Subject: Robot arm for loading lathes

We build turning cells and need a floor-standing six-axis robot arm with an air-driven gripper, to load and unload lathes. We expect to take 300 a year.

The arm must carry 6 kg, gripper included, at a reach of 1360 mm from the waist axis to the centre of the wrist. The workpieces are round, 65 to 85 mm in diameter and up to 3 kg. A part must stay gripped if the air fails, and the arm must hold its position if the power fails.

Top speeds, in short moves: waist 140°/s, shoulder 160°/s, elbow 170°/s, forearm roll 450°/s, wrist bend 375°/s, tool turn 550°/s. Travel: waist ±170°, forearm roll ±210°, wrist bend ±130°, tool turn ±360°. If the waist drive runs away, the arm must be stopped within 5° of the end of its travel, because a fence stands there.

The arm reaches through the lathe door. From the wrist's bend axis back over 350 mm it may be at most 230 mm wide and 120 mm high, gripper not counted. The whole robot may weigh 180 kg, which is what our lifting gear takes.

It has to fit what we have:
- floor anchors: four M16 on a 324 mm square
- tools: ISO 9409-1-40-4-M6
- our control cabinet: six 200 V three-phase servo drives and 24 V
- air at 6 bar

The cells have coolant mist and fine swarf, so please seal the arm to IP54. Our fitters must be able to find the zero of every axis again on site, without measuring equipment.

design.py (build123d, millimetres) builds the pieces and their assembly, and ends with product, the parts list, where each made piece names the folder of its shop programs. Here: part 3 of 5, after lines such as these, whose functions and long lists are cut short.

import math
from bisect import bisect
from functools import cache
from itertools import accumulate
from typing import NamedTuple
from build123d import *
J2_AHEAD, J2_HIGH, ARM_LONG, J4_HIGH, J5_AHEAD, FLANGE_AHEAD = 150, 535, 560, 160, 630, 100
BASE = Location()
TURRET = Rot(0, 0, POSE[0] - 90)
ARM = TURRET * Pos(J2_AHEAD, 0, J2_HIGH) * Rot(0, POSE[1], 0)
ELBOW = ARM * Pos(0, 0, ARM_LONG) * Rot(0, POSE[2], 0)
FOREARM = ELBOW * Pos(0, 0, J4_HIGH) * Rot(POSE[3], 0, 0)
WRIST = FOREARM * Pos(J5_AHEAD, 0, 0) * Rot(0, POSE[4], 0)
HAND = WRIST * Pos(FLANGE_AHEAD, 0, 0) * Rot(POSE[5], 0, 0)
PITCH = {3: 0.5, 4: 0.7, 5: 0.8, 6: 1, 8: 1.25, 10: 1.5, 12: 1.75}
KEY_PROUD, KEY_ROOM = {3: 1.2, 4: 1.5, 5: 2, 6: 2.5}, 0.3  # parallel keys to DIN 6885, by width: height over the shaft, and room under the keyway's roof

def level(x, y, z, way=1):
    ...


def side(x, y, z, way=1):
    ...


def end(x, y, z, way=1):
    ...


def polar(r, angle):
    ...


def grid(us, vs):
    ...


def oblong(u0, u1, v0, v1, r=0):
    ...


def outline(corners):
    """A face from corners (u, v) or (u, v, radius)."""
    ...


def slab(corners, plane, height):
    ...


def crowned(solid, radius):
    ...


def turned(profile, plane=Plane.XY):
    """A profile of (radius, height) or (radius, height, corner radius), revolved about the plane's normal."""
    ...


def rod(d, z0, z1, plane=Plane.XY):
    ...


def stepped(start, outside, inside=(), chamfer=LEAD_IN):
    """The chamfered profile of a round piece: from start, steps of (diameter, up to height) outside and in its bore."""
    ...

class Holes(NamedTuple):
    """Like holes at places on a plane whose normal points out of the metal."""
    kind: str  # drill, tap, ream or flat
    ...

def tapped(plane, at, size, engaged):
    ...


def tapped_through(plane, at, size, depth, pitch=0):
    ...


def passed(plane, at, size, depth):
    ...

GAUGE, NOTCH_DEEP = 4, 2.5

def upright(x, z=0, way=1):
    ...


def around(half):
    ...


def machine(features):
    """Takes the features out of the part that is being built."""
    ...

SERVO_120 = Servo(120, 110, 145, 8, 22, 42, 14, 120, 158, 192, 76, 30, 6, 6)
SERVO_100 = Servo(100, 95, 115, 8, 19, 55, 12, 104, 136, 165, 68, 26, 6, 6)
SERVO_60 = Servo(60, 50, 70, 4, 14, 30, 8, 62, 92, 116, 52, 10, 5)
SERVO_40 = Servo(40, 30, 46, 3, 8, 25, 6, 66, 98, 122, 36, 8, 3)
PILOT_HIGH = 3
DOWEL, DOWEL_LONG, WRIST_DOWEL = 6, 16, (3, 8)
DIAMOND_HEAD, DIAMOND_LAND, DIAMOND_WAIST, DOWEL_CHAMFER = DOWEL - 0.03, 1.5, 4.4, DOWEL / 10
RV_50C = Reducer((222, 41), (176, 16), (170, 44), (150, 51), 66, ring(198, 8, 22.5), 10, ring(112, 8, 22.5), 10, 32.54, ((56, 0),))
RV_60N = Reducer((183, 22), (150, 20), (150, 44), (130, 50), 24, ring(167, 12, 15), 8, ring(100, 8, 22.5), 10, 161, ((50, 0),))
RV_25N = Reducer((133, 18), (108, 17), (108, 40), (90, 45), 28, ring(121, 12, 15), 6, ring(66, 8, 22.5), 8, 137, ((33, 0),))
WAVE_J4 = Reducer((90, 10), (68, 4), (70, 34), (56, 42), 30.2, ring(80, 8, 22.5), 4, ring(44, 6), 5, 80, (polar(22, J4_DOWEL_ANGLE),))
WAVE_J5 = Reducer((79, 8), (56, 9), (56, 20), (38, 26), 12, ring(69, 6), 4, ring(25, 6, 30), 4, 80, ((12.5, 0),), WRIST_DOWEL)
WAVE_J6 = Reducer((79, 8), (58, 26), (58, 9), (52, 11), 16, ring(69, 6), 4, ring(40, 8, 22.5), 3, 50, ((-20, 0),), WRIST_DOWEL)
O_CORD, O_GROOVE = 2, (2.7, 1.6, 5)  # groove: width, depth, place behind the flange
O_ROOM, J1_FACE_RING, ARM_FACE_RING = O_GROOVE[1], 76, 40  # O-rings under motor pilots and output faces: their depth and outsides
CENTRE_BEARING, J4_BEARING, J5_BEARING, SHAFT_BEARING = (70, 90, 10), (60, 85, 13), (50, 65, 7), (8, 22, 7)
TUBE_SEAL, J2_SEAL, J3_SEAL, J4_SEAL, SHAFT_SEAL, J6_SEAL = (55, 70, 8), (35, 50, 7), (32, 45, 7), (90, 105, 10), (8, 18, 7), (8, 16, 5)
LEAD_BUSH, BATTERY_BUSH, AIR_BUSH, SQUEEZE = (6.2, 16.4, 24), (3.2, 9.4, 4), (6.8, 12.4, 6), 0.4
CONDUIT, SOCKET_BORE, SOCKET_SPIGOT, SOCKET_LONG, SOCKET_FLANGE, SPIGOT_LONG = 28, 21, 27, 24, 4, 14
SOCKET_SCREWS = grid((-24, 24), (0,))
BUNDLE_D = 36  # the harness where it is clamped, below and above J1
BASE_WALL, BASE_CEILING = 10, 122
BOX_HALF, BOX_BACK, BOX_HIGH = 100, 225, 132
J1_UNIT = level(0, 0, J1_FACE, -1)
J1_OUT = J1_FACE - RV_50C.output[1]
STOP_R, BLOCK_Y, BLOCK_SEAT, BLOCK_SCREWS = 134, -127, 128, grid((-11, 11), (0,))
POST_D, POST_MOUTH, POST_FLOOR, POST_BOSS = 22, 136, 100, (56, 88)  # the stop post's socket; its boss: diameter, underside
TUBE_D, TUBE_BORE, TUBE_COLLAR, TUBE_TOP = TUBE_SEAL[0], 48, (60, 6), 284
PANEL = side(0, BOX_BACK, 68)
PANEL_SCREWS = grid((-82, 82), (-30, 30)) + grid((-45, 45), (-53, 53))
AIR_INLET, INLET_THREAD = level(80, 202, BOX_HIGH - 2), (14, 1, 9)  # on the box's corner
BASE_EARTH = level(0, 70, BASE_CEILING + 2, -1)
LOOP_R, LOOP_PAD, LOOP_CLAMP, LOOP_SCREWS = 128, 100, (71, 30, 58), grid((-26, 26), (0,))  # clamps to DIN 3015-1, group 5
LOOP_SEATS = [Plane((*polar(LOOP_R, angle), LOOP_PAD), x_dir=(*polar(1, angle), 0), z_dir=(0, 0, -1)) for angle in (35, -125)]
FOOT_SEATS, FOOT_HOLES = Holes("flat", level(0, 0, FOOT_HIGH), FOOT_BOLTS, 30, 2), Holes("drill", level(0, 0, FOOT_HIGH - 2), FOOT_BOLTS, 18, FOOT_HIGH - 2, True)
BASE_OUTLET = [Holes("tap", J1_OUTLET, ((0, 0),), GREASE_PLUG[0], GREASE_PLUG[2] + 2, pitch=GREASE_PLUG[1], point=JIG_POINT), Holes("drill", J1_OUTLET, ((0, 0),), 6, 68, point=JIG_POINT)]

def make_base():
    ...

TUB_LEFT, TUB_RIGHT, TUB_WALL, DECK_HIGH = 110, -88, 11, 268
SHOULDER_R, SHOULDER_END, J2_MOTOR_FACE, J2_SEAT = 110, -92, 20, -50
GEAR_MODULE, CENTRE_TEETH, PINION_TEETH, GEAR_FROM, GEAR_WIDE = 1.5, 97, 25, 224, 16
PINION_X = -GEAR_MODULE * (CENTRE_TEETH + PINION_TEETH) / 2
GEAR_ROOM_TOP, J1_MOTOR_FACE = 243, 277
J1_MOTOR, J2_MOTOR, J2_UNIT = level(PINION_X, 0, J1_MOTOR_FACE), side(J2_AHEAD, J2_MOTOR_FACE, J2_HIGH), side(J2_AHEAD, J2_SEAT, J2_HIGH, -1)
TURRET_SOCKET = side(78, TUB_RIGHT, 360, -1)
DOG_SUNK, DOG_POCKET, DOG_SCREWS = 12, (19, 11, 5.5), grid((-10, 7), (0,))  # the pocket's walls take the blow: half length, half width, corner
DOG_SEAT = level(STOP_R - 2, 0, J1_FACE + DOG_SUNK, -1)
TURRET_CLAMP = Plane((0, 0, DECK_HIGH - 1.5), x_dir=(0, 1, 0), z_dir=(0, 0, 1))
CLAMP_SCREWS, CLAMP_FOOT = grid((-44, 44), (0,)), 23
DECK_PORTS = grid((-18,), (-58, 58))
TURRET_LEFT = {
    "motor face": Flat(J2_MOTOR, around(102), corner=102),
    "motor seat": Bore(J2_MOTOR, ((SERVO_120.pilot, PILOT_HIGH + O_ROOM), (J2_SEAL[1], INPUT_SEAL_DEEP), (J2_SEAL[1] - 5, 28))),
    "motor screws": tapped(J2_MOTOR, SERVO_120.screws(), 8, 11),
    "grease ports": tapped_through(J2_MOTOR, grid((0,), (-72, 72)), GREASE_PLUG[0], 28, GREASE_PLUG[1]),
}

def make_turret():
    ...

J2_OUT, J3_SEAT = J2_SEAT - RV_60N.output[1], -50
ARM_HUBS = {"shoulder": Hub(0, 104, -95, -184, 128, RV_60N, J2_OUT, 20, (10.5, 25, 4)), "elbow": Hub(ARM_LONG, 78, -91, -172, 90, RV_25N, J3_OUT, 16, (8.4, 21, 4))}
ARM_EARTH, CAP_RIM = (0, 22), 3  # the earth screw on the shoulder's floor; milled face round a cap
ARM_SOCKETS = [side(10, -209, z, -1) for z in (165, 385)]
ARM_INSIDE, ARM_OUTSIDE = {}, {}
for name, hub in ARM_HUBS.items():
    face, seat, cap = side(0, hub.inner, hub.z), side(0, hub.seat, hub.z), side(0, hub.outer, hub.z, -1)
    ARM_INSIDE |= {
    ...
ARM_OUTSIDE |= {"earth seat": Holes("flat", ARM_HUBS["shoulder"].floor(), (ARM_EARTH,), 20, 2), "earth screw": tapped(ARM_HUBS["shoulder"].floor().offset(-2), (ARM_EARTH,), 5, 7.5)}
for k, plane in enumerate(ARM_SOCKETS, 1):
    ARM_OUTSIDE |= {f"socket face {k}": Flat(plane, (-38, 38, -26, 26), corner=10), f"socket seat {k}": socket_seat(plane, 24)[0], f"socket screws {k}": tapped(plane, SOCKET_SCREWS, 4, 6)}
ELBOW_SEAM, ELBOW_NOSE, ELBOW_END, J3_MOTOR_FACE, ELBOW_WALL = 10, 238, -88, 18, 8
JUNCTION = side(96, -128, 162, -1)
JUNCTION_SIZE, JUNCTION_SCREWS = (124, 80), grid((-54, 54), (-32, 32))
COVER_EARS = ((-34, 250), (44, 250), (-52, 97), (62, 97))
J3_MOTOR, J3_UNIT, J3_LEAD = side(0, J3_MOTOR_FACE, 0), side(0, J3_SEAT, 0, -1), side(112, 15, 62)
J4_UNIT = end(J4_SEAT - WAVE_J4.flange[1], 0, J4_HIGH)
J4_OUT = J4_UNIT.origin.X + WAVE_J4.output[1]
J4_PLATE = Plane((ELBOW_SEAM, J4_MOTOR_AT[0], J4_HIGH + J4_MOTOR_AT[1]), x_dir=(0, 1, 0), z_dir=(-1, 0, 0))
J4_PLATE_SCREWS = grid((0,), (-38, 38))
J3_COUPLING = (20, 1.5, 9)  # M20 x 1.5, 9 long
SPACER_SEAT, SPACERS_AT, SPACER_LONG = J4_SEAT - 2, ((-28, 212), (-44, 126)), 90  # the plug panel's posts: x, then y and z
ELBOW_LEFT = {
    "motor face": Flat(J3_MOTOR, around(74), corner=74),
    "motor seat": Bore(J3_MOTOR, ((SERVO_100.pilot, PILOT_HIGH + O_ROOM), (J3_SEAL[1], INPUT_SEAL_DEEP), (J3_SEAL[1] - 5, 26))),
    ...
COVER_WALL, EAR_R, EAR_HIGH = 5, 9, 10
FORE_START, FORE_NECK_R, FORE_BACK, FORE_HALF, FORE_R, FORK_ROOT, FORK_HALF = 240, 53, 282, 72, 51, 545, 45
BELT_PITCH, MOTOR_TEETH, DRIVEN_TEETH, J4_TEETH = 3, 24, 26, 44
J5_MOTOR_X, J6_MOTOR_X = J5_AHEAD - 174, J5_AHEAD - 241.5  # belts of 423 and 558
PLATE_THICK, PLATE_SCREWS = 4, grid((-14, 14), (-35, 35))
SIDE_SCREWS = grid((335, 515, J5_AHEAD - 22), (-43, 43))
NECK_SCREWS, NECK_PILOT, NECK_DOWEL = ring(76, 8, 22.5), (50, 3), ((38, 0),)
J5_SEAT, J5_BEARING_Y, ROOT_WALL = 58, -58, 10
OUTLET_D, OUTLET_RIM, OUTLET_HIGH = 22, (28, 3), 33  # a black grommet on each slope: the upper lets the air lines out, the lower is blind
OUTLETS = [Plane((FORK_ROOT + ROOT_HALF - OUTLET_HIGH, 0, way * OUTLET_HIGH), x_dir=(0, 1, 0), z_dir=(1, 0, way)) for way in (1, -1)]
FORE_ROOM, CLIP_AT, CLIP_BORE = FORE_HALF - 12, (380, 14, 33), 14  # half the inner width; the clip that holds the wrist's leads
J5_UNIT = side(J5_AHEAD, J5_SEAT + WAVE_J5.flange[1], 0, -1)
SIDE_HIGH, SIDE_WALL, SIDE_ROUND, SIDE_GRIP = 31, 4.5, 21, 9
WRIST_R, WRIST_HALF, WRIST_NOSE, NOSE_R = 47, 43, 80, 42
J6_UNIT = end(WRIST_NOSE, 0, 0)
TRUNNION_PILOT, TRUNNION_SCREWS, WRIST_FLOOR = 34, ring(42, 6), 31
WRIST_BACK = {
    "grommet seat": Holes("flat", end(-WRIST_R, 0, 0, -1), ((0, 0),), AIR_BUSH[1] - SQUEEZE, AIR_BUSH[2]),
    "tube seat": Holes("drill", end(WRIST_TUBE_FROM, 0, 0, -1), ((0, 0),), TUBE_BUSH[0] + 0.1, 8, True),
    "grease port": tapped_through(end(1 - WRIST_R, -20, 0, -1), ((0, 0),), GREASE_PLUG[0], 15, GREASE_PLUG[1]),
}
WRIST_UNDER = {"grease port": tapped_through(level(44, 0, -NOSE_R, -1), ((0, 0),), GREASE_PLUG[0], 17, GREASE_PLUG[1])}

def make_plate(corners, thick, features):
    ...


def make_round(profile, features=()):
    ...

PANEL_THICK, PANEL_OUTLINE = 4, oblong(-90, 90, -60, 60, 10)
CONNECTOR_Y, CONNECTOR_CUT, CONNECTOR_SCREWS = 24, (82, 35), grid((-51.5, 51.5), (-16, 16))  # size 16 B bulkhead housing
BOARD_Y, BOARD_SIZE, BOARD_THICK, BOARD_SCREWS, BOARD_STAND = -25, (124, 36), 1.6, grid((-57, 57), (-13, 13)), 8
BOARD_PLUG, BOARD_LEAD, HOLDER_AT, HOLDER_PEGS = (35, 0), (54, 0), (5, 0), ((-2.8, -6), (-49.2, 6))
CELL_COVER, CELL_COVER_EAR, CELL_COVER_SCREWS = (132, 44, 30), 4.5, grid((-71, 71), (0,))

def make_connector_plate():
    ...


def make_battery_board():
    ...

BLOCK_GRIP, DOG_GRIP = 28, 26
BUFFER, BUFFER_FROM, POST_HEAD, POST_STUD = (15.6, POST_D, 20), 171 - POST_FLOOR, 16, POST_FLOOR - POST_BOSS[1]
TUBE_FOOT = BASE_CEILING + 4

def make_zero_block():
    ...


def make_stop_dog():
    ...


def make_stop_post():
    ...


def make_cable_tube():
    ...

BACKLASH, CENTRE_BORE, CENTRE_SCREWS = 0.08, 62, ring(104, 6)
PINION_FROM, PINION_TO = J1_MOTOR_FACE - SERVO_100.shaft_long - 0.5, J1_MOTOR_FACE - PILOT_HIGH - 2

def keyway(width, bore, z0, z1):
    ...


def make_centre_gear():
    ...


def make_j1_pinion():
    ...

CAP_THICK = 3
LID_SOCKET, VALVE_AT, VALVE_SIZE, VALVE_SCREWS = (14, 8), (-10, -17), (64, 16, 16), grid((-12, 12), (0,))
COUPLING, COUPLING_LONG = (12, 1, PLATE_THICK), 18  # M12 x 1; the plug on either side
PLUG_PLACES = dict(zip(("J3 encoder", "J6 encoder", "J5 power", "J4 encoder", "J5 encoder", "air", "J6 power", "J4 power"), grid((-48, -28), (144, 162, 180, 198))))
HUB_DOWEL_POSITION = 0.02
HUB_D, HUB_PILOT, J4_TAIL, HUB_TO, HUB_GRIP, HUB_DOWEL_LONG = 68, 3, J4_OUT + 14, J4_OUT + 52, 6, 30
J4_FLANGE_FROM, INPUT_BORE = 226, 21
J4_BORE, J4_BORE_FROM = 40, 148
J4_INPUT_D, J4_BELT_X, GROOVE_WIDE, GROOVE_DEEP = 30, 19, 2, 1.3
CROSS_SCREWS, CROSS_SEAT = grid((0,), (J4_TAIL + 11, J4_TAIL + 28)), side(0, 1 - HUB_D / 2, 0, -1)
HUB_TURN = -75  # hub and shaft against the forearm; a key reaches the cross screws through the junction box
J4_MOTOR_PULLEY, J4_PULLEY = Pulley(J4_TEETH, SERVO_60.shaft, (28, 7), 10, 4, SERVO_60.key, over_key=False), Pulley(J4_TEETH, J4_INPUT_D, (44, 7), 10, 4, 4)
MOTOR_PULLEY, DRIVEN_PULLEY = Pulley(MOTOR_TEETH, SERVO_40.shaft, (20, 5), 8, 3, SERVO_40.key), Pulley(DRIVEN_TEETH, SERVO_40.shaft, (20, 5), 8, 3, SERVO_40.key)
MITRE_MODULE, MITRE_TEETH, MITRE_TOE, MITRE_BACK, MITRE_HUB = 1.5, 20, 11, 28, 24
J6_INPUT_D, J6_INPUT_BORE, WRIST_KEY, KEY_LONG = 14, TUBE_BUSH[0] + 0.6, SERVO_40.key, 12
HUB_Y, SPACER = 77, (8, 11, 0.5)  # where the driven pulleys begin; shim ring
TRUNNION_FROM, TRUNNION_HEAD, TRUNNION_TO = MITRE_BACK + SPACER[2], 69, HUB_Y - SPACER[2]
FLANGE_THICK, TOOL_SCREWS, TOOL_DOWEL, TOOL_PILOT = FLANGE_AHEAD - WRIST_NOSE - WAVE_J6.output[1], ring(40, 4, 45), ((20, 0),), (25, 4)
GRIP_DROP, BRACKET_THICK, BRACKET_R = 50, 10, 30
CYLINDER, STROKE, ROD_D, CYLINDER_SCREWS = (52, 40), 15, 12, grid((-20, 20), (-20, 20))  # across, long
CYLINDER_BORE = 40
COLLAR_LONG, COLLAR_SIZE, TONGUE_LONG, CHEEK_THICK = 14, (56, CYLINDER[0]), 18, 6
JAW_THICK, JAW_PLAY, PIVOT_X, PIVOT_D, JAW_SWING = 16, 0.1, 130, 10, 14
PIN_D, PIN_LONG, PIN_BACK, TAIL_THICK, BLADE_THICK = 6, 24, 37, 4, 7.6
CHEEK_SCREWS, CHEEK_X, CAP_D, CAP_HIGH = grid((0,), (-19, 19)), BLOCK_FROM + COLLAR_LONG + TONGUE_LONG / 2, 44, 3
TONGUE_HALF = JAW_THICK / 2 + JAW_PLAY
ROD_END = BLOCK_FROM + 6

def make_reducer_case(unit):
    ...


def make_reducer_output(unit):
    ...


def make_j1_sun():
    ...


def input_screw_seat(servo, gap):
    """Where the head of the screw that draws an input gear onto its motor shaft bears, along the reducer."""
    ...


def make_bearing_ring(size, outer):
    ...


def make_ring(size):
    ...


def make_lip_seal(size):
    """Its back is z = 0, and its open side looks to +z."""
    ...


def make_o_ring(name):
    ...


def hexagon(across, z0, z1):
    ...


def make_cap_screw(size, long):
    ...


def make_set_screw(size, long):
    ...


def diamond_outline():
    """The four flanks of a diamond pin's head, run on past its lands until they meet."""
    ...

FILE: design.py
@cache
def make_diamond_pin(long=DOWEL_LONG):
    """The round shank lies below z = 0. The head bears on two lands that look along y, and is relieved along x."""
    half = DOWEL_LONG / 2
    with BuildPart() as part:
        add(turned(stepped(half - long, [(DOWEL, 0), (DIAMOND_HEAD, half)], chamfer=DOWEL_CHAMFER)))
        with BuildSketch():
            Circle(DOWEL)
            add(outline(diamond_outline()), mode=Mode.SUBTRACT)
        extrude(amount=half, mode=Mode.SUBTRACT)
    return part.part


FLOOR_THREAD = (16, 2, FOOT_HOLES.depth)


@cache
def make_floor_bolt():
    """An M16 anchor bolt, without the length that stands in the floor"""
    with BuildPart() as part:
        add(hexagon(24, 0, 10))
        add(turned([(0, 0), (12, 0), (14, 1.6), (14, 8.4), (12, 10), (0, 10)]), mode=Mode.INTERSECT)
        add(rod(FLOOR_THREAD[0], -FLOOR_THREAD[2], 0))
    return part.part


SPACER_THREAD = tapped(level(0, 0, SPACER_LONG), ((0, 0),), 6, 10)


@cache
def make_panel_spacer():
    with BuildPart() as part:
        add(hexagon(10, 0, SPACER_LONG))
        add(turned(stepped(-10, [(6, 2)])))
        machine([SPACER_THREAD])
    return part.part


@cache
def make_coupling(thread):
    """A bulkhead coupling with a plug in each end; it screws in up to z = 0."""
    d, _, long = thread
    return make_round(stepped(-long - COUPLING_LONG, [(d - 2, -long), (d, 0), (d + 4, 4), (d, 6), (d + 3, COUPLING_LONG - 3), (d - 1, COUPLING_LONG)]))


def make_belt(first, second, centres, wide):
    """A toothed belt round a pulley at the origin and one at x = centres."""
    def loop(grow):
        a, b = first.r() + grow, second.r() + grow
        lean = math.degrees(math.asin((a - b) / centres))
        p, q = Vector(*polar(a, 90 - lean)), Vector(*polar(b, 90 - lean)) + Vector(centres, 0)
        p2, q2 = Vector(p.X, -p.Y), Vector(q.X, -q.Y)
        return Face(Wire([Edge.make_line(p, q), Edge.make_three_point_arc(q, (centres + b, 0), q2), Edge.make_line(q2, p2), Edge.make_three_point_arc(p2, (-a, 0), p)])), p, q
    inside, p, q = loop(0)
    run = (q - p).normalized()
    teeth = [p + run * (BELT_PITCH * k) for k in range(3, int((q - p).length / BELT_PITCH) - 2)]
    with BuildPart() as part:
        add(Solid.extrude(loop(1.3)[0], (0, 0, wide)))
        add(Solid.extrude(inside, (0, 0, wide)), mode=Mode.SUBTRACT)
        add([rod(1.8, 0, wide, level(t.X, way * (t.Y - 0.2), 0)) for t in teeth for way in (1, -1)])
    return part.part


def mitre_screw(shaft):
    return tapped_through(end(MITRE_HUB / 2, 0, MITRE_BACK - 4), ((0, 0),), 4, (MITRE_HUB - shaft) / 2 + 1)


def make_mitre_gear(shaft):
    """Straight teeth; the cone's apex is the origin, and a tooth points along +x."""
    m, cone, angle = MITRE_MODULE, MITRE_MODULE * MITRE_TEETH / math.sqrt(2), math.radians(20)
    def flank(rise, way, z):
        roll = math.acos(min(cone * math.cos(angle) / (cone + rise), 1))
        half = (math.pi * m / 4 + BACKLASH) / cone - math.tan(angle) + angle + math.tan(roll) - roll
        return Vector(*polar(z * math.tan(math.pi / 4 + math.atan(rise / cone)), way * math.degrees(half * math.sqrt(2))), z)
    def gap(z):
        edges = [Edge.make_line(flank(rise, 1, z), flank(rise, -1, z)) for rise in (-1.25 * m, 1.3 * m)]
        return Wire(edges + [Edge.make_three_point_arc(*(flank(rise, way, z) for rise in (-1.25 * m, 0, 1.3 * m))) for way in (1, -1)])
    def on_cone(rise, share):
        return share * (cone + rise) / math.sqrt(2), share * (cone - rise) / math.sqrt(2)
    bore, one = shaft / 2, Solid.make_loft([gap(8), gap(19)], ruled=True)
    with BuildPart() as part:
        add(turned([(bore, MITRE_TOE + 1), on_cone(-2 * m, 0.7), on_cone(m, 0.7), on_cone(m, 1), on_cone(-2 * m, 1), (MITRE_HUB / 2, 19), (MITRE_HUB / 2, MITRE_BACK), (bore, MITRE_BACK)]))
        add([Rot(0, 0, (k + 0.5) * 360 / MITRE_TEETH) * one for k in range(MITRE_TEETH)], mode=Mode.SUBTRACT)
        add(keyway(WRIST_KEY, shaft, MITRE_TOE, MITRE_BACK), mode=Mode.SUBTRACT)
        machine([mitre_screw(shaft)])
    return part.part


@cache
def make_conduit_socket():
    with BuildPart() as part:
        add(slab(oblong(-31, 31, -18, 18, 12), Plane.XY, SOCKET_FLANGE))
        add(turned(stepped(-SPIGOT_LONG, [(SOCKET_SPIGOT - 0.2, 1), (CONDUIT + 6, SOCKET_LONG)])))
        add(rod(SOCKET_BORE, -SPIGOT_LONG, SOCKET_LONG), mode=Mode.SUBTRACT)
        add(rod(CONDUIT + 0.5, 8, SOCKET_LONG), mode=Mode.SUBTRACT)
        machine([passed(level(0, 0, SOCKET_FLANGE), SOCKET_SCREWS, 4, SOCKET_FLANGE)])
    return part.part


# The V-ring grips the cable tube, and its lip runs on the rim under the harness clamp; it is drawn as it lies there
V_RING_LONG, CLAMP_RIM = 7, (70, 3)


def make_v_ring():
    r = (TUBE_D - SQUEEZE) / 2
    return make_round([(r, 0), (r + 5.2, 0), (r + 5.2, 3.5), (r + 2.2, 4.5), (r + 5.9, V_RING_LONG - 0.4), (r + 5.9, V_RING_LONG), (r + 4.7, V_RING_LONG), (r + 1.2, 5.5), (r, 5.5)])


@cache
def make_harness_clamp():
    with BuildPart() as part:
        add(turned(stepped(CLAMP_FOOT - 5, [(CLAMP_RIM[0], CLAMP_FOOT - 5 + CLAMP_RIM[1]), (56, CLAMP_FOOT + 7)], [(BUNDLE_D, CLAMP_FOOT + 7)])))
        for u, v in CLAMP_SCREWS:
            add(slab(oblong(*sorted((0.55 * u, 1.16 * u)), -7, 7, 3), level(0, 0, CLAMP_FOOT - 5), 5))
            add(rod(14, 0, CLAMP_FOOT - 5, level(u, v, 0)))
        machine([passed(level(0, 0, CLAMP_FOOT), CLAMP_SCREWS, 5, CLAMP_FOOT)])
    return part.part


def make_loop_clamp(bore):
    long, wide, high = LOOP_CLAMP
    way = Holes("drill", side(0, wide / 2, high / 2), ((0, 0),), bore, wide, True)
    return make_plate(oblong(-long / 2, long / 2, -wide / 2, wide / 2, 3), high, [way, passed(level(0, 0, high), LOOP_SCREWS, 6, high)])


def make_mouth_bush():
    return make_round([(22, BASE_CEILING - 4, 3), (30, BASE_CEILING - 4, 2), (30, BASE_CEILING), (TUBE_D / 2, BASE_CEILING), (TUBE_D / 2, TUBE_FOOT), (22, TUBE_FOOT)])


CLIP_STEM = FORE_ROOM - CLIP_AT[1]
CLIP_THREAD = tapped(level(0, 0, 0, -1), ((0, 0),), 4, 8)


def make_lead_clip():
    with BuildPart() as part:
        add(rod(8, 0, CLIP_STEM))
        add(rod(CLIP_BORE + 4, -5, 5, end(0, 0, CLIP_STEM)))
        machine([Holes("drill", end(5, 0, CLIP_STEM), ((0, 0),), CLIP_BORE, 10, True), CLIP_THREAD])
    return part.part


def make_cell_cover():
    long, wide, high = CELL_COVER
    with BuildPart() as part:
        add(crowned(slab(oblong(-long / 2, long / 2, -wide / 2, wide / 2, 4), Plane.XY, high), 2))
        add(slab(oblong(-long / 2 - 10, long / 2 + 10, -7, 7, 4), Plane.XY, CELL_COVER_EAR))
        add(slab(oblong(2 - long / 2, long / 2 - 2, 2 - wide / 2, wide / 2 - 2, 2), Plane.XY, high - 2), mode=Mode.SUBTRACT)
        machine([passed(level(0, 0, CELL_COVER_EAR), CELL_COVER_SCREWS, 4, CELL_COVER_EAR)])
    return part.part


def make_connector():
    (long, wide) = CONNECTOR_CUT
    with BuildPart() as part:
        add(slab(oblong(-56.5, 56.5, -21.5, 21.5, 4), Plane.XY, 5))
        add(slab(oblong(-46.5, 46.5, -21.5, 21.5, 4), Plane.XY, 29))
        add(slab(oblong(-long / 2, long / 2, -wide / 2, wide / 2, 2), level(0, 0, 14), 15), mode=Mode.SUBTRACT)
        add(slab(oblong(-long / 2 + 2, long / 2 - 2, -wide / 2 + 1, wide / 2 - 1, 2), level(0, 0, -14), 38))
        add([rod(2.4, 16, 24, level(u, v, 0)) for u, v in grid([5.8 * (k - 5.5) for k in range(12)], [4.8 * (k - 2.5) for k in range(6)])], mode=Mode.SUBTRACT)
        machine([passed(level(0, 0, 5), CONNECTOR_SCREWS, 4, 5)])
    return part.part


def make_air_inlet():
    with BuildPart() as part:
        add(rod(INLET_THREAD[0], -INLET_THREAD[2], 0))
        add(hexagon(21, 0, 12))
        add(turned(stepped(12, [(22, 30)])))
        add(rod(6, -INLET_THREAD[2], 30), mode=Mode.SUBTRACT)
    return part.part


AIR_LINE_D = 3
OUTLET_BORES = Holes("drill", level(0, 0, OUTLET_RIM[1]), grid((-2.5, 2.5), (0,)), AIR_LINE_D, ROOT_WALL + OUTLET_RIM[1], True)  # each closes round one air line
ZERO_PLUG_LONG, ZERO_PLUG_RIM = 8, (8, 2)  # it shuts the J5 zero hole, which leads from the fork to the belts


def make_outlet_grommet(*bores):
    return make_round(stepped(-ROOT_WALL, [(OUTLET_D + SQUEEZE, 0), OUTLET_RIM]), bores)


def make_zero_plug():
    return make_round(stepped(-ZERO_PLUG_LONG, [(GAUGE + SQUEEZE, 0), ZERO_PLUG_RIM]))


LUG_THICK, LUG_BARREL, TOOTHED_WASHER = 0.8, (7, 0, 10), (5.3, 10, 0.6)


@cache
def make_earth_lug():
    with BuildPart() as part:
        add(slab(oblong(-5, LUG_BARREL[0] + 2, -5, 5, 4.9), Plane.XY, LUG_THICK))
        add(rod(3.8, 0.2, LUG_BARREL[2], level(*LUG_BARREL[:2], 0)))
        add(rod(5.3, 0, LUG_THICK), mode=Mode.SUBTRACT)
    return part.part


def make_valve():
    long, wide, high = VALVE_SIZE
    return make_plate(oblong(-long / 2, long / 2, -wide / 2, wide / 2, 2), high, [passed(level(0, 0, high), VALVE_SCREWS, 3, high)])


CYLINDER_PORTS, PORT_FACE = grid((0,), (-13, 13)), end(CYLINDER[0] / 2, 0, CYLINDER[1] / 2)
PORT_THREADS = Holes("tap", PORT_FACE, CYLINDER_PORTS, 5, 5, True, PITCH[5])
CHECK_VALVE, CHECK_INLETS, BANJO = (16, 36, 12), (-4, 4), (5, PITCH[5], 16)
ROD_THREAD = tapped(level(0, 0, ROD_END - BRACKET_THICK), ((0, 0),), 6, 9)


def make_cylinder():
    across, long = CYLINDER
    with BuildPart() as part:
        add(slab(oblong(*around(across / 2), 4), Plane.XY, long))
        add(rod(CYLINDER_BORE, 5, 5 + 8 + STROKE), mode=Mode.SUBTRACT)
        add(rod(ROD_D, 10, long), mode=Mode.SUBTRACT)
        machine([passed(level(0, 0, long), CYLINDER_SCREWS, 5, long), PORT_THREADS])
    return part.part


def make_check_valve():
    wide, long, high = CHECK_VALVE
    return make_plate(oblong(-wide / 2, wide / 2, -long / 2, long / 2, 4), high, [passed(level(0, 0, high), CYLINDER_PORTS, 5, high)])


@cache
def make_banjo_screw():
    with BuildPart() as part:
        add(hexagon(8, 0, 4))
        add(turned(stepped(-BANJO[2], [(BANJO[0], 2)], [(2, 2)])))
    return part.part


def make_piston():
    return make_round(stepped(5, [(CYLINDER_BORE - 0.1, 13), (ROD_D - 0.1, ROD_END - BRACKET_THICK)]), [ROD_THREAD])


# ================================================================ where things sit
def at(frame, plane, turn=0, lift=0):
    return frame * plane.location * Pos(0, 0, lift) * Rot(0, 0, turn)


def spots(frame, plane, places, lift=0):
    return [frame * plane.location * Pos(u, v, lift) for u, v in places]


def point(place, *xyz):
    return [round(v, 7) for v in (place * Pos(*xyz or (0, 0, 0))).position]


def heading(place, *xyz):
    return [round(v, 10) for v in ((place * Pos(*xyz or (0, 0, 1))).position - place.position).normalized()]


FLIP = Rot(180, 0, 0)
UPRIGHT = upright(0)
SHOULDER_HUB, ELBOW_HUB = ARM_HUBS.values()
PLATE_AT = at(BASE, PANEL)
BOARD_AT = PLATE_AT * Pos(0, BOARD_Y, BOARD_STAND)

J1_ROTOR_AT, J2_ROTOR_AT, J3_ROTOR_AT = at(TURRET, J1_MOTOR), at(TURRET, J2_MOTOR), at(ELBOW, J3_MOTOR)
J1_STATOR_AT, J2_STATOR_AT, J3_STATOR_AT = J1_ROTOR_AT * Rot(0, 0, 180), J2_ROTOR_AT * Rot(0, 0, 180), J3_ROTOR_AT * Rot(0, 0, 90)
J2_OUTPUT_AT, J3_OUTPUT_AT = at(ARM, side(0, J2_SEAT, 0, -1)), at(ARM, side(0, J3_SEAT, ARM_LONG, -1))
J2_GAP, J3_GAP = J2_MOTOR_FACE - J2_SEAT, J3_MOTOR_FACE - J3_SEAT
CLAMP_AT = at(TURRET, TURRET_CLAMP)
PLUG_PANEL_X = SPACER_SEAT - SPACER_LONG - PLATE_THICK
PLUG_PANEL_AT = at(ELBOW, end(PLUG_PANEL_X, 0, 0))
LID_AT = at(ELBOW, JUNCTION)
VALVE_PLACE = LID_AT * Pos(*VALVE_AT, 0) * FLIP
SOCKETS_AT = [at(TURRET, TURRET_SOCKET), *(at(ARM, plane) for plane in ARM_SOCKETS), LID_AT * Pos(*LID_SOCKET, PLATE_THICK)]
J4_AXIS, SHAFT_AXIS = at(ELBOW, end(0, 0, J4_HIGH)), at(FOREARM, end(0, 0, 0))
HUB_AT = SHAFT_AXIS * Rot(0, 0, HUB_TURN)
J4_INPUT_AT, J4_OUTPUT_AT = at(ELBOW, J4_UNIT, 180), HUB_AT * Pos(0, 0, J4_UNIT.origin.X)
J4_MOTOR_PLACE = at(ELBOW, J4_PLATE, -90, PLATE_THICK)
# The J4 pulleys' flanges stand so that the belt slides onto the reducer's pulley from behind, and the motor's pulley into the belt.
J4_PULLEY_AT = at(ELBOW, end(J4_BELT_X + J4_PULLEY.long(), 0, J4_HIGH, -1), 180)
J4_MOTOR_PULLEY_AT = J4_MOTOR_PLACE * Pos(0, 0, ELBOW_SEAM - PLATE_THICK - J4_BELT_X + J4_MOTOR_PULLEY.hub[1] + 1) * FLIP
J5_MOTOR_AT, J6_MOTOR_AT = at(FOREARM, side(J5_MOTOR_X, FORE_HALF, 0, -1)), at(FOREARM, side(J6_MOTOR_X, -FORE_HALF, 0))
WRIST_PLATES_AT = [at(FOREARM, side(J5_MOTOR_X, FORE_HALF, 0)), at(FOREARM, side(J6_MOTOR_X, -FORE_HALF, 0, -1))]
MOTOR_PULLEYS_AT = [place * Pos(0, 0, -SERVO_40.shaft_long) for place in (J5_MOTOR_AT, J6_MOTOR_AT)]
CROSS_AXIS = at(WRIST, side(0, 0, 0, -1))
DRIVEN_PULLEYS_AT = [at(FOREARM, side(J5_AHEAD, HUB_Y, 0)), CROSS_AXIS * Pos(0, 0, HUB_Y)]
BELT_Y = HUB_Y + DRIVEN_PULLEY.hub[1] + 2
J5_OUTPUT_AT = CROSS_AXIS * Pos(0, 0, -J5_UNIT.origin.Y)
MITRES_AT = [CROSS_AXIS, at(WRIST, end(0, 0, 0), 180 / MITRE_TEETH)]
SIDE_COVERS_AT = [at(FOREARM, side(0, way * FORE_HALF, 0, way)) for way in (1, -1)]
FLANGE_AT, BRACKET_AT = at(HAND, UPRIGHT, 0, -FLANGE_THICK), at(HAND, UPRIGHT)
GRIPPER = HAND * Pos(0, 0, -GRIP_DROP)
CYLINDER_AT, PIVOT_AT = at(GRIPPER, UPRIGHT, 0, BRACKET_THICK), GRIPPER * Pos(PIVOT_X, 0, 0)
CHEEKS_AT = [PIVOT_AT * turn * Pos(0, 0, TONGUE_HALF) for turn in (BASE, FLIP)]
PIN_AT = PIVOT_AT * Pos(-PIN_BACK, 0, 0)
XY = Plane.XY

EARTHS_AT = [at(BASE, BASE_EARTH, 180), at(ARM, SHOULDER_HUB.floor(), 0, -2) * Pos(*ARM_EARTH) * Rot(0, 0, 90)]
CLIP_PLACE, CHECK_VALVE_AT = at(FOREARM, side(CLIP_AT[0], FORE_ROOM, CLIP_AT[2], -1)), at(CYLINDER_AT, PORT_FACE)
WASHERS_AT = [spots(place, XY, hub.unit.output_screws, hub.unit.output[1] + hub.grip) for place, hub in ((J2_OUTPUT_AT, SHOULDER_HUB), (J3_OUTPUT_AT, ELBOW_HUB))]
AIR_BUSHES_AT = [MITRES_AT[1] * Pos(0, 0, -WRIST_R), BRACKET_AT * Pos(0, 0, BRACKET_THICK - AIR_BUSH[2]), PLUG_PANEL_AT * Pos(*PLUG_PLACES["air"], -1)]
PILOT_RING = Pos(0, 0, -PILOT_HIGH - O_ROOM / 2)

# All screws, set screws and the pusher's stud go in with thread locker, which is no piece here
# Socket cap screws, class 12.9: thread, length, and the body and place of each
SCREWS = {
    "J1 output screw": (10, 40, [("base", p) for p in spots(BASE, level(0, 0, BASE_CEILING + 4, -1), RV_50C.output_screws)]),
    "Zero block screw": (6, 40, [("base", p) for p in spots(BASE, level(0, BLOCK_Y, BLOCK_SEAT + BLOCK_GRIP), BLOCK_SCREWS)]),
    "Plate screw": (5, 10, [("base", p) for p in spots(BASE, PANEL, PANEL_SCREWS, PANEL_THICK)]),
    "Connector screw": (4, 10, [("base", p) for p in spots(PLATE_AT, level(0, CONNECTOR_Y, PANEL_THICK + 5), CONNECTOR_SCREWS)]),
    "Board screw": (3, 6, [("base", p) for p in spots(BOARD_AT, XY, BOARD_SCREWS, BOARD_THICK)]),
    "Cell cover screw": (4, 8, [("base", p) for p in spots(PLATE_AT, level(0, BOARD_Y, PANEL_THICK + CELL_COVER_EAR), CELL_COVER_SCREWS)]),
    "Loop screw": (6, 70, [("base", p) for seat in LOOP_SEATS for p in spots(BASE, seat, LOOP_SCREWS, LOOP_CLAMP[2])]),
    "Clamp screw": (5, 30, [("turret", p) for p in spots(CLAMP_AT, XY, CLAMP_SCREWS, CLAMP_FOOT)]),
    "Earth screw": (5, 8, [(body, place * Pos(0, 0, LUG_THICK + TOOTHED_WASHER[2])) for body, place in zip(("base", "lower arm"), EARTHS_AT)]),
    "J1 case screw": (10, 50, [("turret", p) for p in spots(TURRET, J1_UNIT, RV_50C.case_screws, RV_50C.flange[1] - 11)]),
    "Dog screw": (8, 40, [("turret", p) for p in spots(TURRET, DOG_SEAT, DOG_SCREWS, DOG_GRIP)]),
    "Centre gear screw": (6, 16, [("J1 centre gear", p) for p in spots(TURRET, XY, CENTRE_SCREWS, GEAR_FROM + GEAR_WIDE - 7)]),
    "Pinion screw": (6, 16, [("J1 rotor", at(TURRET, level(PINION_X, 0, PINION_FROM - 2, -1)))]),
    "Main motor screw": (8, 25, [(body, p) for body, place, servo in (("turret", J1_ROTOR_AT, SERVO_100), ("turret", J2_ROTOR_AT, SERVO_120), ("elbow", J3_ROTOR_AT, SERVO_100)) for p in spots(place, XY, servo.screws(), servo.flange)]),
    "Input gear screw": (6, 60, [("J2 rotor", at(TURRET, J2_UNIT, 0, input_screw_seat(SERVO_120, J2_GAP))), ("J3 rotor", at(ELBOW, J3_UNIT, 0, input_screw_seat(SERVO_100, J3_GAP)))]),
    "J2 case screw": (8, 35, [("turret", p) for p in spots(TURRET, J2_UNIT, RV_60N.case_screws, RV_60N.flange[1])]),
    "J2 output screw": (10, 45, [("lower arm", p * Pos(0, 0, SHOULDER_HUB.washer[2])) for p in WASHERS_AT[0]]),
    "J3 case screw": (6, 30, [("elbow", p) for p in spots(ELBOW, J3_UNIT, RV_25N.case_screws, RV_25N.flange[1])]),
    "J3 output screw": (8, 35, [("lower arm", p * Pos(0, 0, ELBOW_HUB.washer[2])) for p in WASHERS_AT[1]]),
    "Cap screw": (4, 10, [("lower arm", p) for hub in ARM_HUBS.values() for p in spots(ARM, side(0, hub.outer, hub.z, -1), hub.cap_screws(), CAP_THICK)]),
    "Socket screw": (4, 10, [(body, p) for body, place in zip(("turret", "lower arm", "lower arm"), SOCKETS_AT) for p in spots(place, XY, SOCKET_SCREWS, SOCKET_FLANGE)]),
    "Lid socket screw": (4, 8, [("elbow", p) for p in spots(SOCKETS_AT[3], XY, SOCKET_SCREWS, SOCKET_FLANGE)]),
    "Lid screw": (4, 12, [("elbow", p) for p in spots(LID_AT, XY, JUNCTION_SCREWS, PLATE_THICK)]),
    "Valve screw": (3, 20, [("elbow", p) for p in spots(VALVE_PLACE, XY, VALVE_SCREWS, VALVE_SIZE[2])]),
    "J4 case screw": (4, 20, [("elbow", p) for p in spots(J4_INPUT_AT * FLIP, XY, WAVE_J4.case_screws)]),
    "J4 output screw": (5, 16, [("forearm", p) for p in spots(HUB_AT, XY, WAVE_J4.output_screws, J4_OUT + HUB_GRIP)]),
    "J4 cross screw": (8, 16, [("forearm", p) for p in spots(HUB_AT, CROSS_SEAT, CROSS_SCREWS)]),
    "Plug panel screw": (6, 12, [("elbow", p * FLIP) for p in spots(PLUG_PANEL_AT, XY, SPACERS_AT)]),
    "Clip screw": (4, 20, [("forearm", CLIP_PLACE * Pos(0, 0, FORE_ROOM - FORE_HALF) * FLIP)]),
    "J4 motor screw": (4, 12, [("elbow", p) for p in spots(J4_MOTOR_PLACE, XY, SERVO_60.screws(), SERVO_60.flange)]),
    "J4 plate screw": (4, 12, [("elbow", p) for p in spots(ELBOW, J4_PLATE, J4_PLATE_SCREWS, PLATE_THICK)]),
    "Rear cover screw": (5, 20, [("elbow", at(ELBOW, end(ELBOW_SEAM - EAR_HIGH, y, z, -1))) for y, z in COVER_EARS]),
    "Neck screw": (5, 25, [("forearm", p) for p in spots(SHAFT_AXIS, level(0, 0, J4_FLANGE_FROM, -1), NECK_SCREWS)]),
    "J5 case screw": (4, 20, [("forearm", p) for p in spots(at(FOREARM, J5_UNIT) * FLIP, XY, WAVE_J5.case_screws)]),
    "J5 output screw": (4, 16, [("wrist", p) for p in spots(CROSS_AXIS, XY, WAVE_J5.output_screws, -WRIST_FLOOR)]),
    "Wrist motor screw": (3, 10, [("forearm", p) for place in (J5_MOTOR_AT, J6_MOTOR_AT) for p in spots(place, XY, SERVO_40.screws(), SERVO_40.flange)]),
    "Wrist plate screw": (4, 10, [("forearm", p) for place in WRIST_PLATES_AT for p in spots(place, XY, PLATE_SCREWS, PLATE_THICK)]),
    "Side cover screw": (4, 16, [("forearm", p) for place in SIDE_COVERS_AT for p in spots(place, XY, SIDE_SCREWS, SIDE_GRIP)]),
    "Trunnion screw": (3, 35, [("wrist", p) for p in spots(CROSS_AXIS, XY, TRUNNION_SCREWS, TRUNNION_HEAD)]),
    "J6 case screw": (4, 16, [("wrist", p) for p in spots(WRIST, J6_UNIT, WAVE_J6.case_screws, WAVE_J6.flange[1])]),
    "Flange screw": (3, 10, [("hand", p) for p in spots(FLANGE_AT, XY, WAVE_J6.output_screws, FLANGE_THICK - 4)]),
    "Tool screw": (6, 12, [("hand", p) for p in spots(BRACKET_AT, XY, TOOL_SCREWS, BRACKET_THICK - 5)]),
    "Cylinder screw": (5, 55, [("hand", p) for p in spots(BRACKET_AT, level(-GRIP_DROP, 0, 5.5, -1), CYLINDER_SCREWS)]),
    "Cheek screw": (4, 12, [("hand", p) for place in CHEEKS_AT for p in spots(place, level(CHEEK_X - PIVOT_X, 0, CHEEK_THICK), CHEEK_SCREWS)]),
    "Pivot screw": (5, 12, [("hand", CHEEKS_AT[1] * Pos(0, 0, CHEEK_THICK + CAP_HIGH))]),
}


def on_key(place, bore, width, z, long):
    return at(place, end(bore / 2 + KEY_PROUD[width] + long, 0, z))


def on_shaft(place, bore, z, long):
    return at(place, side(0, bore / 2 + long, z))


SET_SCREWS = {
    "J4 set screw": (4, 5, [("J4 input", on_key(J4_PULLEY_AT, J4_PULLEY.bore, J4_PULLEY.key, J4_PULLEY.hub[1] / 2, 5)), ("J4 rotor", on_shaft(J4_MOTOR_PULLEY_AT, J4_MOTOR_PULLEY.bore, J4_MOTOR_PULLEY.hub[1] / 2, 5))]),
    "Pulley set screw": (3, 5, [(body, on_key(place, MOTOR_PULLEY.bore, WRIST_KEY, MOTOR_PULLEY.hub[1] / 2, 5)) for body, place in zip(("J5 rotor", "J6 rotor", "J5 input", "cross shaft"), MOTOR_PULLEYS_AT + DRIVEN_PULLEYS_AT)]),
    "Mitre set screw": (4, 5, [(body, on_key(place, shaft, WRIST_KEY, MITRE_BACK - 4, 5)) for body, place, shaft in zip(("cross shaft", "J6 input"), MITRES_AT, (SHAFT_BEARING[0], J6_INPUT_D))]),
}
GREASE_PLUGS = [
    *(("turret", p) for p in spots(TURRET, XY, DECK_PORTS, DECK_HIGH)),
    *((body, frame * p) for body, frame, features in (("turret", TURRET, TURRET_LEFT), ("elbow", ELBOW, ELBOW_LEFT)) for p in features["grease ports"].places()),
    *(("lower arm", ARM * ARM_OUTSIDE[f"{name} grease port"].places()[0]) for name in ARM_HUBS),
    *(("wrist", WRIST * features["grease port"].places()[0]) for features in (WRIST_BACK, WRIST_UNDER)),
    ("base", BASE_OUTLET[0].places()[0]),
]


def screws(name):
    size, long, places = (SCREWS | SET_SCREWS)[name]
    return [place * (make_cap_screw if name in SCREWS else make_set_screw)(size, long) for _, place in places]


def copies(name, *numbers):
    return [f"{name}-{k}" for k in numbers or range(1, len((SCREWS | SET_SCREWS)[name][2]) + 1)]


def motor(size, k=1):
    return [f"{size} {part}-{k}" for part in ("stator", "brake", "encoder")]


def reducer(joint):
    return [f"{joint} reducer {part}-1" for part in ("case", "output", "input")]


def washers(joint):
    return [name.replace("output screw", "washer") for name in copies(f"{joint} output screw")]


def bearing(name, k=1):
    return [f"{name} inner ring-{k}", f"{name} outer ring-{k}"]


def put(names, place=None, travel=40, way=(0, 0, 1)):
    step = {"put": [names] if isinstance(names, str) else names}
    return step if place is None else step | {"from": heading(place, *way), "travel": travel}


def drive_in(name, *numbers):
    size, long, places = (SCREWS | SET_SCREWS)[name]
    return put(copies(name, *numbers), places[numbers[0] - 1 if numbers else 0][1], long + 5)


def group(name, *steps):
    return {"group": name, "steps": list(steps)}


def hinge(name, on, moves, place, way=(0, 0, 1), span=None, posed=0):
    return {"name": name, "type": "hinge", "on": on, "moves": moves, "at": point(place), "axis": heading(place, *way)} | ({"range": [v - posed for v in span]} if span else {})


def hub_tolerances(fit, hole, way):
    """For the J4 hub or shaft. Datums: the face at the shaft's tail, and the fit in front of it. The dowel's hole lies behind that face (-1) or in front (1)."""
    on_fit = [0, fit / 2, J4_TAIL + 4]
    return {"general": "ISO 2768-mK", "datums": [[0, WAVE_J4.output[0] / 2 - 1, J4_TAIL], on_fit],
            "features": [{"at": on_fit, "position": HUB_DOWEL_POSITION}, {"at": [*WAVE_J4.dowel[0], J4_TAIL + 4 * way], "d": hole, "size": "H7", "position": HUB_DOWEL_POSITION}]}


# ================================================================ harness
def stations(body, frame, *rows):
    return [(body, Vector(point(frame, *p)), Vector(heading(frame, *d))) for p, d in rows]


def bundled(route, u, v):
    """One strand's way, at (u, v) in the bundle's section, which follows the bends without a twist."""
    across, last, out = Vector(1, 0, 0), route[0][2], []
    for body, p, d in route:
        if last.cross(d).length > 1e-6:
            across = across.rotate(Axis((0, 0, 0), last.cross(d)), last.get_angle(d))
        across, last = (across - d * across.dot(d)).normalized(), d
        out.append((body, p + across * u + d.cross(across) * v, d))
    return out


def cable(d, route, finish="black rubber"):
    return {"d": d, "finish": finish, "through": [[body, [round(v, 2) for v in p], [round(v, 3) for v in way]] for body, p, way in route]}


def into(body, place, servo, k):
    return stations(body, place, (servo.sockets()[k], (-1, 0, 0)))


def through_socket(body, place, way):
    return stations(body, place, *(((0, 0, z), (0, 0, way)) for z in (-SPIGOT_LONG, SOCKET_LONG)[::way]))


def through_outlet(u, v):
    return stations("forearm", FOREARM, ((J5_MOTOR_X + 14, u, 24), X)) + stations("forearm", at(FOREARM, OUTLETS[0]), ((u, v, -ROOT_WALL), Z), ((u, v, OUTLET_RIM[1]), Z))


X, Y, Z, BACK, RIGHT, DOWN = (1, 0, 0), (0, 1, 0), (0, 0, 1), (-1, 0, 0), (0, -1, 0), (0, 0, -1)
CONNECTOR_BACK = (0, BOX_BACK + PANEL_THICK - 14, PANEL.origin.Z - CONNECTOR_Y)
IN_LOOP = [stations("base", at(BASE, seat), *(((0, way * LOOP_CLAMP[1] / 2, LOOP_CLAMP[2] / 2), Y) for way in (-1, 1))) for seat in LOOP_SEATS]
UP_J1 = (stations("base", BASE, (CONNECTOR_BACK, RIGHT), ((18, 160, 46), (0.6, -0.8, 0.1)), ((62, 120, 62), (0.75, -0.65, 0.3))) + IN_LOOP[0] + stations("base", BASE, ((*polar(LOOP_R, -45), 58), (-1, -1, 0))) + IN_LOOP[1]
         + stations("base", BASE, ((-LOOP_R, 10, 56), (0, 1, -0.15)), ((-55, 108, 44), X), ((0, 55, 44), RIGHT), ((0, 0, 100), Z), ((0, 0, TUBE_FOOT), Z)) + stations("turret", TURRET, ((0, 0, TUBE_TOP + 13), Z)))
SHOULDER_LOOP = stations("turret", TURRET, ((98, -275, 385), (0.15, -0.8, 0.6)), ((86, -350, 530), (-0.3, 0.1, 1)))
# The elbow's loop stands well off the arm, so that it stays round when J3 draws its sockets furthest apart
ELBOW_LOOP = stations("lower arm", ARM, ((-17, -327, 475), (-0.2, -0.15, 1))) + stations("elbow", ELBOW, ((-4, -309, 105), (0.5, 0.5, 1)))
TO_ARM = UP_J1 + stations("turret", TURRET, ((12, -6, 335), (0.65, -0.35, 1)), ((56, -31, 360), (1, -0.8, 0.1))) + through_socket("turret", SOCKETS_AT[0], 1) + SHOULDER_LOOP + through_socket("lower arm", SOCKETS_AT[1], -1)
TO_ELBOW = TO_ARM + stations("lower arm", ARM, ((10, -158, 205), Z), ((10, -156, 347), Z)) + through_socket("lower arm", SOCKETS_AT[2], 1) + ELBOW_LOOP + through_socket("elbow", SOCKETS_AT[3], -1)
TO_REAR = stations("elbow", ELBOW, ((84, -88, 168), (-1, 0.55, 0)), ((24, -55, 168), (-1, 0.5, 0)))
J3_SLEEVE = stations("elbow", at(ELBOW, J3_LEAD), ((0, 0, COUPLING_LONG), Z)) + stations("elbow", ELBOW, ((70, 88, 64), (-1, 0.36, 0)), ((-5, 112, 62), (-1, 0.3, -0.1)))
# The air lines make one loose turn in the fork, which pays out round the wrist as J5 swings
FORK_COIL = stations("forearm", FOREARM, ((FORK_ROOT - 1, -11, 36), (0.8, -0.8, -0.6)), *(((FORK_ROOT + 8 + 3 * k, *polar(24, 180 + 90 * k)), (0.1, *polar(1, 270 + 90 * k))) for k in range(3)),
                     ((FORK_ROOT + 17, 10, 17), (0.3, -1, -0.1)))
TO_FLANGE = (through_outlet(0, 0) + FORK_COIL
             + stations("wrist", WRIST, ((-WRIST_R, 0, 0), X), ((0, 0, 0), X)) + stations("hand", HAND, ((0, 0, 0), X), ((BRACKET_THICK + 8, 0, 0), X)))
STRANDS = {"J3 encoder": 6, "earth": 3, "J4 power": 5, "J4 encoder": 4, "J5 power": 5, "J5 encoder": 4, "J6 power": 5, "J6 encoder": 4, "air": 6, "valve": 3}
U_TURN_X = -126  # where the wrist's leads turn under the rear cover


def at_plug(name, way):
    """The mouth of a coupling on the plug panel: way 1 in front of it, -1 behind."""
    return stations("elbow", PLUG_PANEL_AT, ((*PLUG_PLACES[name], PLATE_THICK / 2 + way * (PLATE_THICK / 2 + COUPLING_LONG)), DOWN))


def through_j4(name, angle, lift=0):
    """A lead's way from the plug panel to the clip in the forearm: 0.6 m, all of it free to twist."""
    (y, z), (u, v), (p, q) = PLUG_PLACES[name], polar(5.4, angle), polar(CLIP_BORE / 2 - 2.6, angle)
    start, axis = Vector(U_TURN_X, y, z + lift), Vector(U_TURN_X, u, J4_HIGH + v)
    bend = Vector((axis - start).length / 2, 0, 0)
    return (stations("elbow", ELBOW, (start + bend, BACK), ((start + axis) / 2, axis - start), (axis + bend, X), ((0, u, J4_HIGH + v), X))
            + stations("forearm", FOREARM, ((J4_BORE_FROM, u, v), X), ((FORE_START + 24, u, v), X), *((Vector(CLIP_AT) + (x, p, q), X) for x in (-5, 5))))


def harness():
    base, turret, arm, elbow, forearm = (lambda *rows, b=b, f=f: stations(b, f, *rows) for b, f in (("base", BASE), ("turret", TURRET), ("lower arm", ARM), ("elbow", ELBOW), ("forearm", FOREARM)))
    seat = {name: polar(7.3, 360 * (run - d / 2) / sum(STRANDS.values())) for (name, d), run in zip(STRANDS.items(), accumulate(STRANDS.values()))}
    tub = [bundled(UP_J1, *polar(BUNDLE_D / 2 - 4, angle)) for angle in (0, -36, 180, 144)]
    valve = [stations("elbow", VALVE_PLACE, ((u, 0, VALVE_SIZE[2]), way)) for u, way in ((26, DOWN), (19, DOWN), (-20, Z), (-27, Z))]
    j2_sleeves = turret(((24, 28, 374), (0.1, 0.5, 1)), ((22, 66, 474), (0, 0.45, 1))), turret(((40, 40, 368), (0.6, 0.7, 1)), ((72, 100, 440), (0.1, 1, 0.85)), ((56, 150, 480), (-0.45, 1, 0.9)))
    cables = [
        cable(8, tub[0] + turret(((-14, 46, 346), (-0.6, 0.7, 0.5)), ((-90, 66, 357), BACK), ((-172, 53, 363), (-1, -0.15, 0)), ((-196, 27, 363), RIGHT)) + into("turret", J1_STATOR_AT, SERVO_100, 0)),
        cable(6, tub[1] + turret(((-10, 44, 380), (-0.4, 0.5, 1)), ((-85, 64, 424), BACK), ((-165, 44, 427), (-1, -0.2, 0)), ((-184, 21, 427), RIGHT)) + into("turret", J1_STATOR_AT, SERVO_100, 1)),
        cable(8, tub[2] + j2_sleeves[0] + turret(((30, 106, 528), (0.6, 0.65, 0.45))) + into("turret", J2_STATOR_AT, SERVO_120, 0)),
        cable(6, tub[3] + j2_sleeves[1] + turret(((42, 182, 520), (0.2, 0.7, 1))) + into("turret", J2_STATOR_AT, SERVO_120, 1)),
        cable(8, TO_ELBOW + elbow(((112, -58, 134), (0, 0.7, -1)), ((112, -45, 94), DOWN)) + stations("elbow", at(ELBOW, J3_LEAD), ((0, 0, -J3_COUPLING[2] - COUPLING_LONG), Z))),
        cable(8, J3_SLEEVE + elbow(((-64, 122, 6), (-0.15, 0, -1)), ((-56, 122, -98), (0.12, -0.05, -1)), ((-27, 113, -126), (1, -0.33, 0)), ((0, 104, -98), Z)) + into("elbow", J3_STATOR_AT, SERVO_100, 0)),
        *(cable(STRANDS[name], bundled(TO_ELBOW + TO_REAR, *seat[name]) + at_plug(name, 1)) for name in PLUG_PLACES if name != "air"),
        cable(6, at_plug("J3 encoder", -1) + elbow(((-90, -18, 142), Y), ((-79, 20, 144), (0.4, 1, 0)), ((-70, 40, 122), DOWN), ((-70, 40, 98), DOWN), ((-76, 62, 52), (-0.1, 0.7, -0.8)), ((-76, 118, -10), (0.1, 0.5, -1)), ((-52, 148, -80), (0.5, 0.3, -0.9)), ((-21, 163, -98), (1, 0.35, 0))) + into("elbow", J3_STATOR_AT, SERVO_100, 1)),
        cable(5, at_plug("J4 power", -1) + elbow(((-78, -8, 204), (0, 1, 0.4)), ((-55, 37, 224), (0.4, 1, 0))) + into("elbow", J4_MOTOR_PLACE, SERVO_60, 0)),
        cable(4, at_plug("J4 encoder", -1) + elbow(((-92, -18, 206), (-0.3, 1, 0.3)), ((-98, 40, 220), Y)) + into("elbow", J4_MOTOR_PLACE, SERVO_60, 1)),
        cable(5, at_plug("J5 power", -1) + through_j4("J5 power", 60) + forearm(((484, 11.6, 33), X), ((500.5, 11.6, 16.5), DOWN)) + into("forearm", J5_MOTOR_AT, SERVO_40, 0)),
        cable(4, at_plug("J5 encoder", -1) + through_j4("J5 encoder", 120) + forearm(((484, -38, 30), X), ((499, -38, 15), DOWN)) + into("forearm", J5_MOTOR_AT, SERVO_40, 1)),
        cable(5, at_plug("J6 power", -1) + through_j4("J6 power", 240) + forearm(((416, 6, 29), (1, -0.3, 0)), ((433, -6, 15), (0, -0.45, -1))) + into("forearm", J6_MOTOR_AT, SERVO_40, 0)),
        cable(4, at_plug("J6 encoder", -1) + through_j4("J6 encoder", 0) + forearm(((416, 25, 29), (1, 0.3, -0.1)), ((432, 34, 14), (0, 0.3, -1))) + into("forearm", J6_MOTOR_AT, SERVO_40, 1)),
        cable(3, bundled(TO_ELBOW, *seat["valve"]) + elbow(((112, -111, 163), Y), ((112, -102, 154), DOWN)) + valve[0]),
        cable(6, stations("base", at(BASE, AIR_INLET), ((0, 0, -INLET_THREAD[2]), DOWN)) + base(((68, 160, 78), (-0.3, -1, -0.3))) + bundled(TO_ELBOW, *seat["air"])[3:] + elbow(((119, -80, 173), Y), ((110, -60, 155), (-0.5, 0, -1)), ((101, -80, 137), RIGHT)) + valve[1], "black plastic"),
        cable(3, stations("base", BOARD_AT, ((*BOARD_PLUG, 9), Z), (((BOARD_PLUG[0] + BOARD_LEAD[0]) / 2, 0, 18.5), X), ((*BOARD_LEAD, 9), DOWN), ((*BOARD_LEAD, -16), DOWN))
              + base(((44, 191, 72), (-0.5, 0, -1)), ((32, CONNECTOR_BACK[1], CONNECTOR_BACK[2] + 6), Y))),
        cable(3, base(((-34, *CONNECTOR_BACK[1:]), RIGHT), ((-38, 125, 78), (0.2, -1, 0.3))) + stations("base", EARTHS_AT[0], (LUG_BARREL, DOWN)), "green plastic"),
        cable(3, bundled(TO_ARM, *seat["earth"]) + arm(((6, -160, 128), DOWN), ((0, -154, 54), DOWN)) + stations("lower arm", EARTHS_AT[1], (LUG_BARREL, DOWN)), "green plastic"),
        cable(CONDUIT, stations("turret", SOCKETS_AT[0], ((0, 0, 9), Z)) + SHOULDER_LOOP + stations("lower arm", SOCKETS_AT[1], ((0, 0, 9), DOWN)), "black plastic"),
        cable(CONDUIT, stations("lower arm", SOCKETS_AT[2], ((0, 0, 9), Z)) + ELBOW_LOOP + stations("elbow", SOCKETS_AT[3], ((0, 0, 9), DOWN)), "black plastic"),
        *(cable(16, sleeve, "black plastic") for sleeve in (J3_SLEEVE, *j2_sleeves)),
    ]
    for k, (u, inlet) in enumerate(zip((-1.55, 1.55), CHECK_INLETS)):
        y, z = PLUG_PLACES["air"]
        cables.append(cable(AIR_LINE_D, valve[2 + k] + elbow(((52 + 3 * k, -73 - 3 * k, 161), (-1, 0.9, 0.3))) + bundled(TO_REAR, 3 * k, -3)[1:] + stations("elbow", PLUG_PANEL_AT, ((y, z + u, 2 * PLATE_THICK), DOWN))
                            + through_j4("air", 180 + 120 * k, u) + through_outlet(*OUTLET_BORES.at[k]) + bundled(TO_FLANGE, u, 0)[3:] + stations("hand", CHECK_VALVE_AT, ((inlet, 0, CHECK_VALVE[2]), DOWN)), "black plastic"))
    return cables


if __name__ == "__main__":
    assembly = Compound(children=[
        BASE * make_base(),  # Base-1
        BASE * make_cable_tube(),  # Cable tube-1
        BASE * make_mouth_bush(),  # Mouth bush-1
        *[p * make_floor_bolt() for p in FOOT_HOLES.places()],  # Floor bolt
        at(BASE, LOOP_SEATS[0]) * make_loop_clamp(BUNDLE_D),  # Loop clamp-1
        at(BASE, LOOP_SEATS[1]) * make_loop_clamp(BUNDLE_D + 6),  # Loop guide-1
        Pos(0, BLOCK_Y, BLOCK_SEAT) * make_zero_block(),  # Zero block-1
        Pos(0, STOP_R, POST_FLOOR) * make_stop_post(),  # Stop post-1

        Pos(0, STOP_R, POST_FLOOR + BUFFER_FROM) * make_ring(BUFFER),  # Stop buffer-1
        at(BASE, AIR_INLET) * make_air_inlet(),  # Air inlet-1
        PLATE_AT * make_connector_plate(),  # Connector plate-1
        PLATE_AT * Pos(0, CONNECTOR_Y, PANEL_THICK) * make_connector(),  # Connector-1
        *[p * make_ring((3, 4.2, BOARD_STAND)) for p in spots(PLATE_AT, level(0, BOARD_Y, 0), BOARD_SCREWS)],  # Standoff
        BOARD_AT * make_battery_board(),  # Battery board-1
        PLATE_AT * Pos(0, BOARD_Y) * Pos(*BOARD_LEAD) * make_ring(BATTERY_BUSH),  # Battery grommet-1
        PLATE_AT * Pos(0, BOARD_Y, PANEL_THICK) * make_cell_cover(),  # Cell cover-1
        *[p * make_earth_lug() for p in EARTHS_AT],  # Earth lug
        *[p * Pos(0, 0, LUG_THICK) * make_ring(TOOTHED_WASHER) for p in EARTHS_AT],  # Toothed washer
        at(TURRET, J1_UNIT) * make_reducer_case(RV_50C),  # J1 reducer case-1
        at(BASE, J1_UNIT) * make_reducer_output(RV_50C),  # J1 reducer output-1
        at(TURRET, J1_UNIT) * make_j1_sun(),  # J1 reducer input-1
        at(TURRET, J1_UNIT, 0, -O_GROOVE[2]) * make_o_ring("J1 O-ring"),  # J1 O-ring-1
        Pos(0, 0, J1_OUT - O_ROOM / 2) * make_o_ring("Base O-ring"),  # Base O-ring-1
        TURRET * make_turret(),  # Turret-1
        at(TURRET, DOG_SEAT) * make_stop_dog(),  # Stop dog-1
        TURRET * make_centre_gear(),  # Centre gear-1
        TURRET * Pos(0, 0, GEAR_ROOM_TOP) * make_bearing_ring(CENTRE_BEARING, False),  # Centre bearing inner ring-1
        TURRET * Pos(0, 0, GEAR_ROOM_TOP) * make_bearing_ring(CENTRE_BEARING, True),  # Centre bearing outer ring-1
        at(TURRET, level(0, 0, DECK_HIGH - 4, -1)) * make_lip_seal(TUBE_SEAL),  # Tube seal-1
        TURRET * Pos(PINION_X, 0, 0) * make_j1_pinion(),  # J1 pinion-1
        TURRET * Pos(PINION_X, 0, PINION_FROM - 2) * make_ring((6.6, 22, 2)),  # Pinion washer-1
